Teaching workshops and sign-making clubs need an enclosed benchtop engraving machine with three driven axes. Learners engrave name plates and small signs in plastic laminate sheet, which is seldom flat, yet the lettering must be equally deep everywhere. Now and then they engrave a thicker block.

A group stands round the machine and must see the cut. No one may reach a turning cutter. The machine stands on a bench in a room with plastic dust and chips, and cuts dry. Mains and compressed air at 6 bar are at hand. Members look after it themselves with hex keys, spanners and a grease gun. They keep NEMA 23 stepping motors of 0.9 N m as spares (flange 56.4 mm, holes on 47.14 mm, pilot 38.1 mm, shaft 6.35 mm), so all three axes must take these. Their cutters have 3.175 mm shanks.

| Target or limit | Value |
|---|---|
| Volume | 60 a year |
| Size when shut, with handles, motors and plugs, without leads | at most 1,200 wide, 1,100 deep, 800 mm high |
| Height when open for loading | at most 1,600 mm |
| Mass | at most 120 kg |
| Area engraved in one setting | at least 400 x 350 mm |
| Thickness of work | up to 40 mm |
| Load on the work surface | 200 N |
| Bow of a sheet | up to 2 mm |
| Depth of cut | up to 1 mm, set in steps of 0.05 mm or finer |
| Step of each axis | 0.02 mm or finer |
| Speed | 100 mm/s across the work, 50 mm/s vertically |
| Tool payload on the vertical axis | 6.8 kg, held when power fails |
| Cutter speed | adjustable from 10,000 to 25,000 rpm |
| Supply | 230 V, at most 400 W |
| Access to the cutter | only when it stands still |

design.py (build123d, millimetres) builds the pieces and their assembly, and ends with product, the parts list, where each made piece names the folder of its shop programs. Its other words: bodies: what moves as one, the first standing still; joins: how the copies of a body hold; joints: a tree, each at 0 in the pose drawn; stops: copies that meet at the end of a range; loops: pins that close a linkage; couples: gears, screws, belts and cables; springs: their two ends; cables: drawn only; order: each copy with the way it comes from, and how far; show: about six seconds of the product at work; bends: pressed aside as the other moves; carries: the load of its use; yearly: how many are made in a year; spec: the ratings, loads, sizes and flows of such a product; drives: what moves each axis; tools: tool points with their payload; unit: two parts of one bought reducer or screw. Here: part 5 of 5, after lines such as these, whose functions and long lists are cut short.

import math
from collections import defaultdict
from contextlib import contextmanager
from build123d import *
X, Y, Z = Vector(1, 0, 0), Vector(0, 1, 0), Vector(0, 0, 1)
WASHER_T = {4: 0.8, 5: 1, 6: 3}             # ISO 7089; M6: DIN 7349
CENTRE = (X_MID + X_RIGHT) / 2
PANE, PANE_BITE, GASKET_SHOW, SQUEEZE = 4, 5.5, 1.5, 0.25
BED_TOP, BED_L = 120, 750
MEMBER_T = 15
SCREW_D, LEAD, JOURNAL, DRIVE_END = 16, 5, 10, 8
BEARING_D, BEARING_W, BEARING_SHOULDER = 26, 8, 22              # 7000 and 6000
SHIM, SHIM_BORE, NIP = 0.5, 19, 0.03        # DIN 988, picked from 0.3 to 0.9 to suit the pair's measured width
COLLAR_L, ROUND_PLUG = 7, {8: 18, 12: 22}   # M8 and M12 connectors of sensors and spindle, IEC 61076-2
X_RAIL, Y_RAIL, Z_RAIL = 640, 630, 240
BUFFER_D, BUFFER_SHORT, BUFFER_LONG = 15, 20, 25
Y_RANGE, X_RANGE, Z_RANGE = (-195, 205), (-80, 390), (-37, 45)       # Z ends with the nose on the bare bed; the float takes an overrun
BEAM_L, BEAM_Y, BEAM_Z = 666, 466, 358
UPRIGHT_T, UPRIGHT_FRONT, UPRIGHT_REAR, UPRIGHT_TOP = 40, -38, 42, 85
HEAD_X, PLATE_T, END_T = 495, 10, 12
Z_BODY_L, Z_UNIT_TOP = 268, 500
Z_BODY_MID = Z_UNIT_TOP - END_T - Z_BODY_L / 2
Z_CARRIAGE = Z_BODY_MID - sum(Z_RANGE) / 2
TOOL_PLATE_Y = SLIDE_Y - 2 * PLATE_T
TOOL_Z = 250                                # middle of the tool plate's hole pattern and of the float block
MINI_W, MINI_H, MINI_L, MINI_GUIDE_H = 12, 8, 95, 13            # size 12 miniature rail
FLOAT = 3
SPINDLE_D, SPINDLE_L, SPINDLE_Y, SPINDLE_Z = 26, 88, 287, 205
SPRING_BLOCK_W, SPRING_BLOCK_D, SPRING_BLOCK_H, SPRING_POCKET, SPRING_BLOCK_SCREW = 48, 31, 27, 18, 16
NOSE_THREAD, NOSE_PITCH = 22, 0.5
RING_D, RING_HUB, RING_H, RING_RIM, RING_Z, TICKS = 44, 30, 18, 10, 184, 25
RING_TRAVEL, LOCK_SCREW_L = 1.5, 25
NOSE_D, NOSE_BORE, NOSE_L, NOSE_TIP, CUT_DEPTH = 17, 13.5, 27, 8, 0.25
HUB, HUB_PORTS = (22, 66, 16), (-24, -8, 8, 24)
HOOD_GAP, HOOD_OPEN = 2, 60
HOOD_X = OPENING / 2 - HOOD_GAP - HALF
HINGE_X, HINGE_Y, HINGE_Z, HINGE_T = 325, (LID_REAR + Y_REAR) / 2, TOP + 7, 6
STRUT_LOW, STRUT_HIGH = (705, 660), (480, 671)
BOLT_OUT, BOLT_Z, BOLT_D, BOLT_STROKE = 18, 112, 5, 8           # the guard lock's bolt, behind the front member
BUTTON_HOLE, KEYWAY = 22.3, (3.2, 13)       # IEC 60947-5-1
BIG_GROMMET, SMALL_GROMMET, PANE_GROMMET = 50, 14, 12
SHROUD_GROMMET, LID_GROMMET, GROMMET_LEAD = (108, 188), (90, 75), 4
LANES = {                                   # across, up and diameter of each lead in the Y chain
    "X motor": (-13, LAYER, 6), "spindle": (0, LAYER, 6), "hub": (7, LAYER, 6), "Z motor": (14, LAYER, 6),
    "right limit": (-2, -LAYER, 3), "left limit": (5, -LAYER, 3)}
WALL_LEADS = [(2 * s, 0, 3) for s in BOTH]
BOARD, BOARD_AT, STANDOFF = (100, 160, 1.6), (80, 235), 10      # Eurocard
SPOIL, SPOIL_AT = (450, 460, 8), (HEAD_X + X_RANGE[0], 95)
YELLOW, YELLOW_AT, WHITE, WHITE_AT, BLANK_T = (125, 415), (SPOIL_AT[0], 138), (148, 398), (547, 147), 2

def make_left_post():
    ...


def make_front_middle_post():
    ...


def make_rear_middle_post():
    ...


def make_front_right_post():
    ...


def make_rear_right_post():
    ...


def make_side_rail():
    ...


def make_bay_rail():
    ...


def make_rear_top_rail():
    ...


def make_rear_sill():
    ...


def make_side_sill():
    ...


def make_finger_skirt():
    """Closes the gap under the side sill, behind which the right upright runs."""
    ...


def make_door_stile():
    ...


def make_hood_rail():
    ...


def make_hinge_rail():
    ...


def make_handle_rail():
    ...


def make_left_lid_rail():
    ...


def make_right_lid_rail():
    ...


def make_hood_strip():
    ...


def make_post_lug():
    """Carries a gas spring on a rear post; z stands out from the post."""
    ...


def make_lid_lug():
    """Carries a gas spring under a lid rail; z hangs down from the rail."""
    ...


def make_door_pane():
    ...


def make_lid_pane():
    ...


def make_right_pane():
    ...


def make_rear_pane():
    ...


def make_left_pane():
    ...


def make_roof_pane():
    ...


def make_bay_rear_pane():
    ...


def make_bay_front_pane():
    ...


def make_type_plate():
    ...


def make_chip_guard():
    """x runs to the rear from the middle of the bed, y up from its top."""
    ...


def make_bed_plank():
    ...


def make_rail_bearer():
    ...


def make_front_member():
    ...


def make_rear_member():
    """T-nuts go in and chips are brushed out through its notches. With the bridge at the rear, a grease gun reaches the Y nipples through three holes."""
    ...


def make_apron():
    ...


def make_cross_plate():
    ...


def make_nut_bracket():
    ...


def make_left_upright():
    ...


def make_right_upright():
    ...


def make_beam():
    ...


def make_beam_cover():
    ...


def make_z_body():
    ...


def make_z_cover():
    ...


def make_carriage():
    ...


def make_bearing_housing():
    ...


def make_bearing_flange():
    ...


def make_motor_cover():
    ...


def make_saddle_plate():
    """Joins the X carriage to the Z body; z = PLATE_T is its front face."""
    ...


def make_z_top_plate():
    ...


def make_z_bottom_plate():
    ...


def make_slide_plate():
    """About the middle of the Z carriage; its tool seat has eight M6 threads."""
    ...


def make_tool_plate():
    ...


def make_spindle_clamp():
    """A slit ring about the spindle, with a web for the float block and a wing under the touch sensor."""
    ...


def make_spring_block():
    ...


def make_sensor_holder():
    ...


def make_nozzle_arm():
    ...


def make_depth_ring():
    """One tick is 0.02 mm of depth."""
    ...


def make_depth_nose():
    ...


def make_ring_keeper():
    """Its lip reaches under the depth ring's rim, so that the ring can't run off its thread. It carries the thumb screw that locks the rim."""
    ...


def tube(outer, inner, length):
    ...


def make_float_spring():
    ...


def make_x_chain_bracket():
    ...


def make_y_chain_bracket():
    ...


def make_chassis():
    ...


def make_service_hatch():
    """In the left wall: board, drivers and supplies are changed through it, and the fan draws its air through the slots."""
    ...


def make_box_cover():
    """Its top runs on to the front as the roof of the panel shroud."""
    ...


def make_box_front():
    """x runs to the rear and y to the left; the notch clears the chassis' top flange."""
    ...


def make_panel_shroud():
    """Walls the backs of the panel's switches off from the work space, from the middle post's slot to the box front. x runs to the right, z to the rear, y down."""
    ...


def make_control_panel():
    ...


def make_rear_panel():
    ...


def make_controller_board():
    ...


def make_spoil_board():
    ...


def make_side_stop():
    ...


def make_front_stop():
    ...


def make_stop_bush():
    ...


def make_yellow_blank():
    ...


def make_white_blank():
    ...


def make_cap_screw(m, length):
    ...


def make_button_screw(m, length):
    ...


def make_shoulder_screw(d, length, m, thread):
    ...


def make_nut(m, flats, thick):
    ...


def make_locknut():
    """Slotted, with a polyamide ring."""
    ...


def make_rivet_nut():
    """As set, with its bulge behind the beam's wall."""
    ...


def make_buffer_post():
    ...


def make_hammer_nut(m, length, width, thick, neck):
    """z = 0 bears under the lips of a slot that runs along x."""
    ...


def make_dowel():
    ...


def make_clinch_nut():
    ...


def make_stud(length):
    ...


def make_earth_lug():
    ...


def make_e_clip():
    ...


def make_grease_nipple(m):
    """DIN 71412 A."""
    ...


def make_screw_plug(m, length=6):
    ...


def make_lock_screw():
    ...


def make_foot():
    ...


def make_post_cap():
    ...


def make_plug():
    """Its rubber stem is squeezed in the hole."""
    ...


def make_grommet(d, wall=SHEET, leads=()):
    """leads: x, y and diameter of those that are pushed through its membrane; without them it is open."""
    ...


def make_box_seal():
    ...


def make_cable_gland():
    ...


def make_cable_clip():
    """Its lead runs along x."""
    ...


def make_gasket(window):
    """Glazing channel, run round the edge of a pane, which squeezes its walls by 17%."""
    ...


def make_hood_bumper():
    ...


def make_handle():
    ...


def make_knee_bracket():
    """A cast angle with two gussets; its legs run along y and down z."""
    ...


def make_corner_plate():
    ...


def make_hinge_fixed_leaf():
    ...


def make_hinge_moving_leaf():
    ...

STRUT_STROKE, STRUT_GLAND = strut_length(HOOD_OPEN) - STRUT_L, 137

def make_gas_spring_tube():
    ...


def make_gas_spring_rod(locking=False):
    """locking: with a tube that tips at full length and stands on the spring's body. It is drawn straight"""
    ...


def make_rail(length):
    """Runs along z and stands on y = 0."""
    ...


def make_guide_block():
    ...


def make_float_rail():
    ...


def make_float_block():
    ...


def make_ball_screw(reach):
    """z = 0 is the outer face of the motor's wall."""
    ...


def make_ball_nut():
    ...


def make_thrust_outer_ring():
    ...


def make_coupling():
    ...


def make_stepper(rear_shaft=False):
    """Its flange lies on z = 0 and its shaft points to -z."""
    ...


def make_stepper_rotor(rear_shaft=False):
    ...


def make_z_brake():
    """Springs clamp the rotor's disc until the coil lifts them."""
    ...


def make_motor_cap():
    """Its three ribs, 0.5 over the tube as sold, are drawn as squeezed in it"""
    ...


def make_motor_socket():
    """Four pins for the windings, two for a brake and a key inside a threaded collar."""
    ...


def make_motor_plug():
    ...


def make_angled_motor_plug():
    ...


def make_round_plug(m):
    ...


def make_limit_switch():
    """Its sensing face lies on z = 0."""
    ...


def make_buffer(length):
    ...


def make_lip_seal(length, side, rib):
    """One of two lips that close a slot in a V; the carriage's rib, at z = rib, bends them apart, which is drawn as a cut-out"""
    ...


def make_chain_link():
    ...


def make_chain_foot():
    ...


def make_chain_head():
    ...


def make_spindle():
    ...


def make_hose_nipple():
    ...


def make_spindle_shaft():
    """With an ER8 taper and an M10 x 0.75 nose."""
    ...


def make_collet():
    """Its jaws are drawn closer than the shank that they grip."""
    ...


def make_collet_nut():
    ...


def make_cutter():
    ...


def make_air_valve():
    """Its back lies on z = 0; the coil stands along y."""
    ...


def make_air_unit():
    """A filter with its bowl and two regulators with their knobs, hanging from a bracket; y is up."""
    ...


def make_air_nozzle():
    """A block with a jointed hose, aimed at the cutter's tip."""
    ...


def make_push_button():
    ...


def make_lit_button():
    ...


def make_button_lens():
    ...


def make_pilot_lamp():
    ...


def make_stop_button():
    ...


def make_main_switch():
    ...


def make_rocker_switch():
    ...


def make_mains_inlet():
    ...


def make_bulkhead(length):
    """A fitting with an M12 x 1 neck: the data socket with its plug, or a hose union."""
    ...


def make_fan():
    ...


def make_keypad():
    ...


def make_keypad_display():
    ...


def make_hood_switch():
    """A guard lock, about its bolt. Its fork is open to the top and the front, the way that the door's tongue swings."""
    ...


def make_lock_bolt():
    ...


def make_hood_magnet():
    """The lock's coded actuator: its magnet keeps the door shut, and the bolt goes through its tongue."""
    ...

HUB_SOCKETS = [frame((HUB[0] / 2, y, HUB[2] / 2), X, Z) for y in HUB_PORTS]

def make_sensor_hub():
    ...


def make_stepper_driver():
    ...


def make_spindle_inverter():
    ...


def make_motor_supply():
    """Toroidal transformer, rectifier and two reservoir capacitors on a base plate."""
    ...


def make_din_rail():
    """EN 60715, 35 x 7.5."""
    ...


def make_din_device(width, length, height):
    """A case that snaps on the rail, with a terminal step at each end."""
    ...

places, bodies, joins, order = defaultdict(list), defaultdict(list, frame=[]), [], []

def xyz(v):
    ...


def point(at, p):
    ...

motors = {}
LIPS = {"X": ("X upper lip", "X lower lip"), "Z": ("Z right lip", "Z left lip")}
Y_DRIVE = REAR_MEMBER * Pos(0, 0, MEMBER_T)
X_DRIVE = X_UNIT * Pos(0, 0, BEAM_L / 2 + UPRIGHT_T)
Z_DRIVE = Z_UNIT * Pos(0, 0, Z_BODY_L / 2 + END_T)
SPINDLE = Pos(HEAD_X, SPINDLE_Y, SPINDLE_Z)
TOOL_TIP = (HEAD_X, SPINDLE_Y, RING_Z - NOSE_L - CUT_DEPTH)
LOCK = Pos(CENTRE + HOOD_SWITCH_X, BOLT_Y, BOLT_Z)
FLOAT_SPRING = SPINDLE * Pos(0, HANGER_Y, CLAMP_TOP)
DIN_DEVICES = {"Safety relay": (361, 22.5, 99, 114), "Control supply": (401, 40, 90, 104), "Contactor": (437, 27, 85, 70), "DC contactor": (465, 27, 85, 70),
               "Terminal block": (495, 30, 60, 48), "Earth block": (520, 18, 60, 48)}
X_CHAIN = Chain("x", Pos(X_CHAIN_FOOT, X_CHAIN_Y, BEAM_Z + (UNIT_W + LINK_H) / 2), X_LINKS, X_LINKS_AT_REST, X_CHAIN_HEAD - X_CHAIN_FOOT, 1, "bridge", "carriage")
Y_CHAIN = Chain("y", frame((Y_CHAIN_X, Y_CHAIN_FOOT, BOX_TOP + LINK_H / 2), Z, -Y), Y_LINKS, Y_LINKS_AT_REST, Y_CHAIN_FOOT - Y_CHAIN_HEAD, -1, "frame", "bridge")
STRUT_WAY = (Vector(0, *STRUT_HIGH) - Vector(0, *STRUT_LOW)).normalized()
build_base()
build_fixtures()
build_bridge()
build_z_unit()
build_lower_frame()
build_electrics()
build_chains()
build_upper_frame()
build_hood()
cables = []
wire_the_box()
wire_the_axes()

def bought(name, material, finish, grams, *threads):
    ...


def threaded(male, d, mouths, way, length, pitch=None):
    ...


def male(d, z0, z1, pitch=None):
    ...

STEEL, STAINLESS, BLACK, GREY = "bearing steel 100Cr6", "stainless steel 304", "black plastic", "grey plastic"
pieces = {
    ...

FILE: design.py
    "Hood magnet": bought("coded magnet 36 x 24 with steel tongue, holds 20 N", "PBT-GF30", BLACK, 30),
    "Sensor hub": bought("sensor distributor box, 4 M8 ports and an M12 socket, 24 V 2 A", "PBT-GF30", BLACK, 50, male(12, HUB[2], HUB[2] + COLLAR_L, 1),
                         threaded(True, 8, [place.position for place in HUB_SOCKETS], X, COLLAR_L, 1)),
    "Stepper driver": bought("stepper driver, chopper, 20 to 50 V, 4.5 A, with brake output", "aluminium 6063-T6", "black paint", 280),
    "Spindle inverter": bought("spindle inverter, 40 V in, 150 W", "aluminium 6063-T6", "dark grey paint", 550),
    "Motor supply": bought("toroidal power supply 230 V to 40 V 8 A, with fuse", "mild steel S235", "dark grey paint", 3200),
    "DIN rail": bought("DIN rail 35 x 7.5, 200 long", "galvanised steel DX51D", "zinc steel", 70),
    "Control supply": bought("DIN rail power supply 230 V to 24 V 2.5 A", "PC V0", GREY, 300),
    "Safety relay": bought("safety relay, 2 channels, 24 V, monitored reset, feedback loop, timed output for a guard lock", "PC V0", "#e8c020 plastic", 200),
    "Contactor": bought("contactor 230 V 20 A with mirror contact, coil 24 V", "PA6-GF30 V0", GREY, 170),
    "DC contactor": bought("contactor 48 V DC 15 A with mirror contact, coil 24 V", "PA6-GF30 V0", GREY, 170),
    "Terminal block": bought("terminal block, 6 way, 230 V 24 A", "PA6 V0", GREY, 60),
    "Earth block": bought("earth terminal block, 6 way", "PA6 V0", "#8fb020 plastic", 50),

    "Yellow blank": {**bought("engraving laminate, yellow", "acrylic", "#ecd018 plastic", 125), "prop": True},
    "White blank": {**bought("engraving laminate, white", "acrylic", "white plastic", 140), "prop": True},
}


def placed(name, piece):
    return [place * piece for place in places[name]]


if __name__ == "__main__":
    assembly = Compound(children=[
        *placed("Left post", make_left_post()),  # Left post
        *placed("Front middle post", make_front_middle_post()),  # Front middle post
        *placed("Rear middle post", make_rear_middle_post()),  # Rear middle post
        *placed("Front right post", make_front_right_post()),  # Front right post
        *placed("Rear right post", make_rear_right_post()),  # Rear right post
        *placed("Side rail", make_side_rail()),  # Side rail
        *placed("Bay rail", make_bay_rail()),  # Bay rail
        *placed("Rear top rail", make_rear_top_rail()),  # Rear top rail
        *placed("Rear sill", make_rear_sill()),  # Rear sill
        *placed("Side sill", make_side_sill()),  # Side sill
        *placed("Door stile", make_door_stile()),  # Door stile
        *placed("Hood rail", make_hood_rail()),  # Hood rail
        *placed("Hinge rail", make_hinge_rail()),  # Hinge rail
        *placed("Handle rail", make_handle_rail()),  # Handle rail
        *placed("Left lid rail", make_left_lid_rail()),  # Left lid rail
        *placed("Right lid rail", make_right_lid_rail()),  # Right lid rail
        *placed("Bed plank", make_bed_plank()),  # Bed plank
        *placed("Rail bearer", make_rail_bearer()),  # Rail bearer
        *placed("Beam", make_beam()),  # Beam
        *placed("Beam cover", make_beam_cover()),  # Beam cover
        *placed("Z body", make_z_body()),  # Z body
        *placed("Z cover", make_z_cover()),  # Z cover
        *placed("Motor cover", make_motor_cover()),  # Motor cover
        *placed("Front member", make_front_member()),  # Front member
        *placed("Rear member", make_rear_member()),  # Rear member
        *placed("Cross plate", make_cross_plate()),  # Cross plate
        *placed("Nut bracket", make_nut_bracket()),  # Nut bracket
        *placed("Carriage", make_carriage()),  # Carriage
        *placed("Bearing housing", make_bearing_housing()),  # Bearing housing
        *placed("Bearing flange", make_bearing_flange()),  # Bearing flange
        *placed("Z top plate", make_z_top_plate()),  # Z top plate
        *placed("Z bottom plate", make_z_bottom_plate()),  # Z bottom plate
        *placed("Slide plate", make_slide_plate()),  # Slide plate
        *placed("Tool plate", make_tool_plate()),  # Tool plate
        *placed("Spindle clamp", make_spindle_clamp()),  # Spindle clamp
        *placed("Sensor holder", make_sensor_holder()),  # Sensor holder
        *placed("Nozzle arm", make_nozzle_arm()),  # Nozzle arm
        *placed("Post lug", make_post_lug()),  # Post lug
        *placed("Lid lug", make_lid_lug()),  # Lid lug
        *placed("Side stop", make_side_stop()),  # Side stop
        *placed("Front stop", make_front_stop()),  # Front stop
        *placed("Left upright", make_left_upright()),  # Left upright
        *placed("Right upright", make_right_upright()),  # Right upright
        *placed("Saddle plate", make_saddle_plate()),  # Saddle plate
        *placed("Spring block", make_spring_block()),  # Spring block
        *placed("X chain bracket", make_x_chain_bracket()),  # X chain bracket
        *placed("Y chain bracket", make_y_chain_bracket()),  # Y chain bracket
        *placed("Type plate", make_type_plate()),  # Type plate
        *placed("Apron", make_apron()),  # Apron
        *placed("Control panel", make_control_panel()),  # Control panel
        *placed("Rear panel", make_rear_panel()),  # Rear panel
        *placed("Chassis", make_chassis()),  # Chassis
        *placed("Box cover", make_box_cover()),  # Box cover
        *placed("Box front", make_box_front()),  # Box front
        *placed("Panel shroud", make_panel_shroud()),  # Panel shroud
        *placed("Service hatch", make_service_hatch()),  # Service hatch
        *placed("Hood strip", make_hood_strip()),  # Hood strip
        *placed("Finger skirt", make_finger_skirt()),  # Finger skirt
        *placed("Door pane", make_door_pane()),  # Door pane
        *placed("Lid pane", make_lid_pane()),  # Lid pane
        *placed("Right pane", make_right_pane()),  # Right pane
        *placed("Rear pane", make_rear_pane()),  # Rear pane
        *placed("Left pane", make_left_pane()),  # Left pane
        *placed("Roof pane", make_roof_pane()),  # Roof pane
        *placed("Bay rear pane", make_bay_rear_pane()),  # Bay rear pane
        *placed("Bay front pane", make_bay_front_pane()),  # Bay front pane
        *placed("Chip guard", make_chip_guard()),  # Chip guard
        *placed("Spoil board", make_spoil_board()),  # Spoil board
        *placed("Stop bush", make_stop_bush()),  # Stop bush
        *placed("Depth ring", make_depth_ring()),  # Depth ring
        *placed("Depth nose", make_depth_nose()),  # Depth nose
        *placed("Ring keeper", make_ring_keeper()),  # Ring keeper
        *placed("Float spring", make_float_spring()),  # Float spring
        *placed("Controller board", make_controller_board()),  # Controller board
        *placed("Cap screw M3x10", make_cap_screw(3, 10)),  # Cap screw M3x10
        *placed("Cap screw M4x12", make_cap_screw(4, 12)),  # Cap screw M4x12
        *placed("Cap screw M4x16", make_cap_screw(4, 16)),  # Cap screw M4x16
        *placed("Cap screw M4x20", make_cap_screw(4, 20)),  # Cap screw M4x20
        *placed("Cap screw M4x25", make_cap_screw(4, 25)),  # Cap screw M4x25
        *placed("Cap screw M4x30", make_cap_screw(4, 30)),  # Cap screw M4x30
        *placed("Cap screw M4x35", make_cap_screw(4, 35)),  # Cap screw M4x35
        *placed("Cap screw M4x40", make_cap_screw(4, 40)),  # Cap screw M4x40
        *placed("Cap screw M4x45", make_cap_screw(4, 45)),  # Cap screw M4x45
        *placed("Cap screw M4x50", make_cap_screw(4, 50)),  # Cap screw M4x50
        *placed("Cap screw M5x16", make_cap_screw(5, 16)),  # Cap screw M5x16
        *placed("Cap screw M5x20", make_cap_screw(5, 20)),  # Cap screw M5x20
        *placed("Cap screw M5x25", make_cap_screw(5, 25)),  # Cap screw M5x25
        *placed("Cap screw M5x50", make_cap_screw(5, 50)),  # Cap screw M5x50
        *placed("Cap screw M6x12", make_cap_screw(6, 12)),  # Cap screw M6x12
        *placed("Cap screw M6x25", make_cap_screw(6, 25)),  # Cap screw M6x25
        *placed("Cap screw M6x30", make_cap_screw(6, 30)),  # Cap screw M6x30
        *placed("Cap screw M6x50", make_cap_screw(6, 50)),  # Cap screw M6x50
        *placed("Black screw M4x12", make_cap_screw(4, 12)),  # Black screw M4x12
        *placed("Black screw M6x10", make_cap_screw(6, 10)),  # Black screw M6x10
        *placed("Black screw M6x16", make_cap_screw(6, 16)),  # Black screw M6x16
        *placed("Black screw M6x20", make_cap_screw(6, 20)),  # Black screw M6x20
        *placed("Button screw M3x8", make_button_screw(3, 8)),  # Button screw M3x8
        *placed("Button screw M4x8", make_button_screw(4, 8)),  # Button screw M4x8
        *placed("Button screw M4x10", make_button_screw(4, 10)),  # Button screw M4x10
        *placed("Button screw M6x10", make_button_screw(6, 10)),  # Button screw M6x10
        *placed("Button screw M6x16", make_button_screw(6, 16)),  # Button screw M6x16
        *placed("Dowel", make_dowel()),  # Dowel
        *placed("Locknut", make_locknut()),  # Locknut
        *placed("Eye nut", make_nut(6, 10, 3)),  # Eye nut
        *placed("Locking nut M4", make_nut(4, 7, 5)),  # Locking nut M4
        *placed("Rivet nut", make_rivet_nut()),  # Rivet nut
        *placed("Switch nut", make_nut(8, 13, 4)),  # Switch nut
        *placed("Nut M4", make_nut(4, 7, 3.2)),  # Nut M4
        *placed("Washer M4", tube(9, 4.3, WASHER_T[4])),  # Washer M4
        *placed("Washer M5", tube(10, 5.3, WASHER_T[5])),  # Washer M5
        *placed("Washer M6", tube(17, 6.4, WASHER_T[6])),  # Washer M6
        *placed("Lock washer", tube(8, 4.3, 0.5)),  # Lock washer
        *placed("Clinch nut", make_clinch_nut()),  # Clinch nut
        *placed("Standoff", tube(4.2, 3, STANDOFF)),  # Standoff
        *placed("Earth stud", make_stud(12)),  # Earth stud
        *placed("Apron stud", make_stud(15)),  # Apron stud
        *placed("E clip", make_e_clip()),  # E clip
        *placed("End bearing inner ring", tube(15.1, JOURNAL, BEARING_W)),  # End bearing inner ring
        *placed("End bearing outer ring", tube(BEARING_D, 15.7, BEARING_W)),  # End bearing outer ring
        *placed("Eye screw", make_shoulder_screw(8, 10, 6, 11)),  # Eye screw
        *placed("Hanger screw", make_shoulder_screw(5, 30, 4, 8)),  # Hanger screw
        *placed("Lock screw", make_lock_screw()),  # Lock screw
        *placed("Grease nipple M6", make_grease_nipple(6)),  # Grease nipple M6
        *placed("Grease nipple M10", make_grease_nipple(10)),  # Grease nipple M10
        *placed("Screw plug M6", make_screw_plug(6)),  # Screw plug M6
        *placed("Screw plug M10", make_screw_plug(10)),  # Screw plug M10
        *placed("Slot nut", make_hammer_nut(4, 10, 5.8, 3, 1.2)),  # Slot nut
        *placed("Bed nut", make_hammer_nut(6, 14, 7.8, 5, 2)),  # Bed nut
        *placed("Panel nut", make_nut(22, 27, 5)),  # Panel nut
        *placed("Bulkhead nut", make_nut(12, 15, 3)),  # Bulkhead nut
        *placed("Cable gland", make_cable_gland()),  # Cable gland
        *placed("Gland nut", make_nut(12, 17, 5)),  # Gland nut
        *placed("Cable clip", make_cable_clip()),  # Cable clip
        *placed("Earth lug", make_earth_lug()),  # Earth lug
        *placed("Foot", make_foot()),  # Foot
        *placed("Post cap", make_post_cap()),  # Post cap
        *placed("Blanking plug", make_plug()),  # Blanking plug
        *placed("Motor cap", make_motor_cap()),  # Motor cap
        *placed("Small grommet", make_grommet(SMALL_GROMMET, leads=WALL_LEADS)),  # Small grommet
        *placed("Lead grommet", make_grommet(SMALL_GROMMET, leads=[(0, 0, GROMMET_LEAD)])),  # Lead grommet
        *placed("Cable entry", make_grommet(BIG_GROMMET, leads=LANES.values())),  # Cable entry
        *placed("Box seal", make_box_seal()),  # Box seal
        *placed("Pane grommet", make_grommet(PANE_GROMMET, PANE)),  # Pane grommet
        *placed("Large grommet", make_grommet(BIG_GROMMET)),  # Large grommet
        *placed("Door gasket", make_gasket("door")),  # Door gasket
        *placed("Lid gasket", make_gasket("lid")),  # Lid gasket
        *placed("Right gasket", make_gasket("right")),  # Right gasket
        *placed("Rear gasket", make_gasket("rear")),  # Rear gasket
        *placed("Left gasket", make_gasket("left")),  # Left gasket
        *placed("Bay gasket", make_gasket("bay")),  # Bay gasket
        *placed("Roof gasket", make_gasket("roof")),  # Roof gasket
        *placed("Hood bumper", make_hood_bumper()),  # Hood bumper
        *placed("Handle", make_handle()),  # Handle
        *placed("Knee bracket", make_knee_bracket()),  # Knee bracket
        *placed("Corner plate", make_corner_plate()),  # Corner plate
        *placed("Hinge fixed leaf", make_hinge_fixed_leaf()),  # Hinge fixed leaf
        *placed("Hinge moving leaf", make_hinge_moving_leaf()),  # Hinge moving leaf
        *placed("Gas spring tube", make_gas_spring_tube()),  # Gas spring tube
        *placed("Gas spring rod", make_gas_spring_rod()),  # Gas spring rod
        *placed("Locking spring tube", make_gas_spring_tube()),  # Locking spring tube
        *placed("Locking spring rod", make_gas_spring_rod(locking=True)),  # Locking spring rod
        *placed("X rail", make_rail(X_RAIL)),  # X rail
        *placed("Y rail", make_rail(Y_RAIL)),  # Y rail
        *placed("Z rail", make_rail(Z_RAIL)),  # Z rail
        *placed("Guide block", make_guide_block()),  # Guide block
        *placed("Float rail", make_float_rail()),  # Float rail
        *placed("Float block", make_float_block()),  # Float block
        *placed("X ball screw", make_ball_screw(BEAM_L + UPRIGHT_T)),  # X ball screw
        *placed("Y ball screw", make_ball_screw(BED_L + MEMBER_T)),  # Y ball screw
        *placed("Z ball screw", make_ball_screw(Z_BODY_L + END_T)),  # Z ball screw
        *placed("X ball nut", make_ball_nut()),  # X ball nut
        *placed("Y ball nut", make_ball_nut()),  # Y ball nut
        *placed("Z ball nut", make_ball_nut()),  # Z ball nut
        *placed("Thrust bearing inner ring", tube(15, JOURNAL, BEARING_W)),  # Thrust bearing inner ring
        *placed("Thrust bearing outer ring", make_thrust_outer_ring()),  # Thrust bearing outer ring
        *placed("Shim ring", tube(BEARING_D - 0.1, SHIM_BORE, SHIM)),  # Shim ring
        *placed("Coupling", make_coupling()),  # Coupling
        *placed("Stepper", make_stepper()),  # Stepper
        *placed("Stepper rotor", make_stepper_rotor()),  # Stepper rotor
        *placed("Brake stepper", make_stepper(rear_shaft=True)),  # Brake stepper
        *placed("Brake stepper rotor", make_stepper_rotor(rear_shaft=True)),  # Brake stepper rotor
        *placed("Z brake", make_z_brake()),  # Z brake
        *placed("Motor socket", make_motor_socket()),  # Motor socket
        *placed("Motor plug", make_motor_plug()),  # Motor plug
        *placed("Angled motor plug", make_angled_motor_plug()),  # Angled motor plug
        *placed("Limit switch", make_limit_switch()),  # Limit switch
        *placed("Sensor plug", make_round_plug(8)),  # Sensor plug
        *placed("Hub plug", make_round_plug(12)),  # Hub plug
        *placed("Spindle plug", make_round_plug(12)),  # Spindle plug
        *placed("Buffer post", make_buffer_post()),  # Buffer post
        *placed("Short buffer", make_buffer(BUFFER_SHORT)),  # Short buffer
        *placed("Long buffer", make_buffer(BUFFER_LONG)),  # Long buffer
        *placed("X upper lip", make_lip_seal(BEAM_L, -1, CENTRE - HEAD_X)),  # X upper lip
        *placed("X lower lip", make_lip_seal(BEAM_L, 1, CENTRE - HEAD_X)),  # X lower lip
        *placed("Z right lip", make_lip_seal(Z_BODY_L, -1, Z_CARRIAGE - Z_BODY_MID)),  # Z right lip
        *placed("Z left lip", make_lip_seal(Z_BODY_L, 1, Z_CARRIAGE - Z_BODY_MID)),  # Z left lip
        *placed("Chain link", make_chain_link()),  # Chain link
        *placed("Chain foot", make_chain_foot()),  # Chain foot
        *placed("Chain head", make_chain_head()),  # Chain head
        *placed("Spindle", make_spindle()),  # Spindle
        *placed("Spindle shaft", make_spindle_shaft()),  # Spindle shaft
        *placed("Collet", make_collet()),  # Collet
        *placed("Collet nut", make_collet_nut()),  # Collet nut
        *placed("Cutter", make_cutter()),  # Cutter
        *placed("Air valve", make_air_valve()),  # Air valve
        *placed("Air unit", make_air_unit()),  # Air unit
        *placed("Hose nipple", make_hose_nipple()),  # Hose nipple
        *placed("Air nozzle", make_air_nozzle()),  # Air nozzle
        *placed("Lit button", make_lit_button()),  # Lit button
        *placed("Button lens", make_button_lens()),  # Button lens
        *placed("Black button", make_push_button()),  # Black button
        *placed("Pilot lamp", make_pilot_lamp()),  # Pilot lamp
        *placed("Stop button", make_stop_button()),  # Stop button
        *placed("Stop label", tube(75, BUTTON_HOLE, 0.5)),  # Stop label
        *placed("Main switch", make_main_switch()),  # Main switch
        *placed("Rocker switch", make_rocker_switch()),  # Rocker switch
        *placed("Data socket", make_bulkhead(38)),  # Data socket
        *placed("Hose union", make_bulkhead(14)),  # Hose union
        *placed("Mains inlet", make_mains_inlet()),  # Mains inlet
        *placed("Fan", make_fan()),  # Fan
        *placed("Keypad", make_keypad()),  # Keypad
        *placed("Keypad display", make_keypad_display()),  # Keypad display
        *placed("Hood switch", make_hood_switch()),  # Hood switch
        *placed("Lock bolt", make_lock_bolt()),  # Lock bolt
        *placed("Hood magnet", make_hood_magnet()),  # Hood magnet
        *placed("Sensor hub", make_sensor_hub()),  # Sensor hub
        *placed("Stepper driver", make_stepper_driver()),  # Stepper driver
        *placed("Spindle inverter", make_spindle_inverter()),  # Spindle inverter
        *placed("Motor supply", make_motor_supply()),  # Motor supply
        *placed("DIN rail", make_din_rail()),  # DIN rail
        *placed("Control supply", make_din_device(*DIN_DEVICES["Control supply"][1:])),  # Control supply
        *placed("Safety relay", make_din_device(*DIN_DEVICES["Safety relay"][1:])),  # Safety relay
        *placed("Contactor", make_din_device(*DIN_DEVICES["Contactor"][1:])),  # Contactor
        *placed("DC contactor", make_din_device(*DIN_DEVICES["DC contactor"][1:])),  # DC contactor
        *placed("Terminal block", make_din_device(*DIN_DEVICES["Terminal block"][1:])),  # Terminal block
        *placed("Earth block", make_din_device(*DIN_DEVICES["Earth block"][1:])),  # Earth block
        *placed("Yellow blank", make_yellow_blank()),  # Yellow blank
        *placed("White blank", make_white_blank()),  # White blank
    ])

# ---------------------------------------------------------------- the product

def job():
    """Engraves a frame on the yellow blank with the nose riding at half its float, crosses to the white one, cuts a line there, parks, unlocks and opens the hood."""
    touch = BED_TOP + SPOIL[2] + BLANK_T - TOOL_TIP[2] - CUT_DEPTH
    plunge = [{"z": touch}, {"z": touch - FLOAT / 2, "float": FLOAT / 2}]
    lift = [{"z": touch, "float": 0}, {"z": 0}]
    now, frames = {"x": 0, "y": 0, "z": 0, "float": 0, "spindle": 0}, []
    for goal in (*plunge, {"y": -60}, {"x": 30}, {"y": 0}, {"x": 0}, *lift, {"x": 120, "y": 60}, *plunge, {"y": 105}, *lift, {"x": 240, "y": 150, "z": 40}):
        seconds = max(abs(to - now[axis]) / SPEED[axis] for axis, to in goal.items() if axis in SPEED)
        parts = 1 if set(goal) <= {"z", "float"} else math.ceil(seconds / 0.16)
        stride = {axis: (to - now[axis]) / parts for axis, to in goal.items()}
        for _ in range(parts):
            now = {axis: round(value + stride.get(axis, 90 * (axis == "spindle")), 3) for axis, value in now.items()}
            frames.append({"move": {**now, **X_CHAIN.rolled(now["x"], 14), **Y_CHAIN.rolled(now["y"], 10)}, "seconds": round(seconds / parts, 3), "steady": True})
    return frames + [{"move": {"lock": BOLT_STROKE}, "seconds": 0.2}, {"move": {"hood": HOOD_OPEN}, "seconds": 1.5}]


def joint(name, kind, on_body, moves, at, axis, **more):
    return {"name": name, "type": kind, "on": on_body, "moves": moves, "at": xyz(at), "axis": xyz(axis), **more}


SPEED = {"x": 100, "y": 100, "z": 50}
AXES = (("Y", "frame", "bridge", Y_DRIVE, Y, Y_RANGE), ("X", "bridge", "carriage", X_DRIVE, X, X_RANGE), ("Z", "carriage", "slide", Z_DRIVE, Z, Z_RANGE))
RING_TURN = 360 * RING_TRAVEL / NOSE_PITCH
STRUTS = (("left", CENTRE - HOOD_X), ("right", CENTRE + HOOD_X))

product = {
    "name": "Enclosed gantry engraver",
    "yearly": 60,
    "pieces": pieces,
    "bodies": dict(bodies),
    "joins": joins,
    "joints": [
        *[joint(axis.lower(), "slide", fixed, moving, places[axis + " ball nut"][0].position, way, range=list(reach)) for axis, fixed, moving, _, way, reach in AXES],
        *[joint(axis.lower() + " screw", "hinge", fixed, axis.lower() + " screw", drive.position, way) for axis, fixed, _, drive, way, _ in AXES],
        joint("float", "slide", "slide", "float", (HEAD_X, TOOL_PLATE_Y - MINI_H / 2, TOOL_Z), Z, range=[0, FLOAT]),
        joint("spindle", "hinge", "float", "spindle", SPINDLE.position, -Z),
        joint("depth", "screw", "float", "depth ring", (HEAD_X, SPINDLE_Y, RING_Z + RING_H - RING_RIM / 2), Z, pitch=NOSE_PITCH, range=[-RING_TURN, RING_TURN],
              holds_by=["Lock screw-1", "Depth ring-1"]),
        joint("lock", "slide", "frame", "lock bolt", LOCK.position, -X, range=[0, BOLT_STROKE]),
        joint("hood", "hinge", "frame", "hood", (CENTRE, HINGE_Y, HINGE_Z), -X, range=[0, HOOD_OPEN], after={"lock": BOLT_STROKE},
              holds_by=["Locking spring tube-1", "Locking spring rod-1"]),
        *[joint(side + " tube", "hinge", "frame", side + " tube", (x, *STRUT_LOW), -X) for side, x in STRUTS],
        *[joint(side + " rod", "slide", side + " tube", side + " rod", (x, *STRUT_LOW), STRUT_WAY, range=[0, round(STRUT_STROKE, 2)]) for side, x in STRUTS],
        *Y_CHAIN.joints(), *X_CHAIN.joints()],
    "loops": [*[{"between": [side + " rod", "hood"], "at": [x, *STRUT_HIGH], "axis": [1, 0, 0]} for side, x in STRUTS], Y_CHAIN.loop(), X_CHAIN.loop()],
    "couples": [{"follows": axis.lower() + " screw", "drive": axis.lower(), "ratio": -360 / LEAD, "between": [axis + " ball screw-1", axis + " ball nut-1"], "unit": True} for axis in "YXZ"],
    "stops": [{"joint": "float", "at": 0, "between": ["Hanger screw-1", "Spring block-1"]},
              {"joint": "float", "at": FLOAT, "between": ["Spindle clamp-1", "Spring block-1"]},
              {"joint": "depth", "at": -RING_TURN, "between": ["Depth ring-1", "Ring keeper-1"]},
              {"joint": "depth", "at": RING_TURN, "between": ["Depth nose-1", "Spindle-1"]},
              *[{"joint": "lock", "at": end, "between": ["Lock bolt-1", "Hood switch-1"]} for end in (0, BOLT_STROKE)],
              {"joint": "hood", "at": 0, "between": ["Hood bumper-1", "Front member-1"]},
              {"joint": "hood", "at": HOOD_OPEN, "between": ["Locking spring rod-1", "Locking spring tube-1"]}],
    "springs": [{"copy": "Float spring-1", "from": ["float", xyz(FLOAT_SPRING.position)], "to": ["slide", xyz(point(FLOAT_SPRING, Z * (SPRING_POCKET + FLOAT)))]}],
    "bends": [[f"{lip}-{k}", carriage] for axis, carriage in (("X", "Carriage-1"), ("Z", "Carriage-2")) for lip in LIPS[axis] for k in (1, 2)],
    # 0.9 N m on a lead of 5 at an efficiency of 0.9 gives 1000 N at rest and 890 N at a slow feed. At the top speed about 400 N are left
    # The Z brake's 0.3 N m holds 375 N without power; slide and payload weigh 115 N
    "drives": [*[{"joint": axis.lower(), "by": motors[axis], "rated": 890, "peak": 1000, "speed": SPEED[axis.lower()], "brake": axis == "Z"} for axis in "YXZ"],
               {"joint": "lock", "by": ["Hood switch-1", "Lock bolt-1"], "rated": 3, "peak": 5, "speed": 80},
               {"joint": "spindle", "by": ["Spindle-1", "Spindle shaft-1"], "rated": 0.03, "peak": 0.06, "speed": 180000}],
    "tools": [{"on": "Tool plate-1", "at": list(TOOL_TIP), "payload_kg": 6.8}],
    # Rails
    #   230 V, 2.5 A: fused inlet > main switch > terminal block > control supply, and > contactor > motor supply; earth to a stud on the chassis, box cover, box front, hatch and both panels
    #   40 V, 8 A: motor supply with its capacitors > DC contactor > three stepper drivers (1.5 A each from the rail) and the spindle inverter (3.3 A)
    #   24 V, 2.5 A: control supply > safety relay (both coils, guard lock, Z brake), fan and controller board J1; the board makes its own 5 V and feeds sensors, lamp and valve
    # Loads and inputs
    #   Y motor: driver 1 (board J3), 4 x 0.75 mm2 through the rear gland. X motor: driver 2 (J4), through the Y chain. Z motor: driver 3 (J5), through both chains
    #   Z brake: 24 V from a contact of the safety relay, switched by driver 3 once its motor holds, on two more cores of the Z motor's lead
    #   Spindle: inverter, 3 x 0.75 mm2 through both chains; board J10 starts it, the keypad sets its speed
    #   Y limits: board J6, through the box wall. X limits: board J7, through the Y chain
    #   Z limits, touch sensor and air valve: sensor hub, then one 6-core lead through both chains to board J8
    #   Stop button, guard lock and the black drives-off button: two channels to the safety relay, which drops both contactors and the brake; board J11 reads it
    #   A white button resets it, through both mirror contacts and only with the hood locked. The lock's solenoid draws the bolt 10 s after the cut; the spindle stands within 6 s
    #   Other buttons, rocker switch (air) and fault lamp: board J9. Data socket (RS-232): board J2. There are no encoders
    # Air: the machine cuts dry. Air unit > unions in the rear window > both chains; 4 bar > valve > nozzle, and 0.7 bar > blue hose > spindle seal, always on
    "cables": cables,
    "order": order,
    "show": job(),
    "carries": [{"on": ["Spoil board-1"], "newtons": 200}],
    "spec": {"grams": 92000,
             "volts": 230, "watts": 400, "mates": [["Bearing housing-1", "NEMA 23"]]},
}
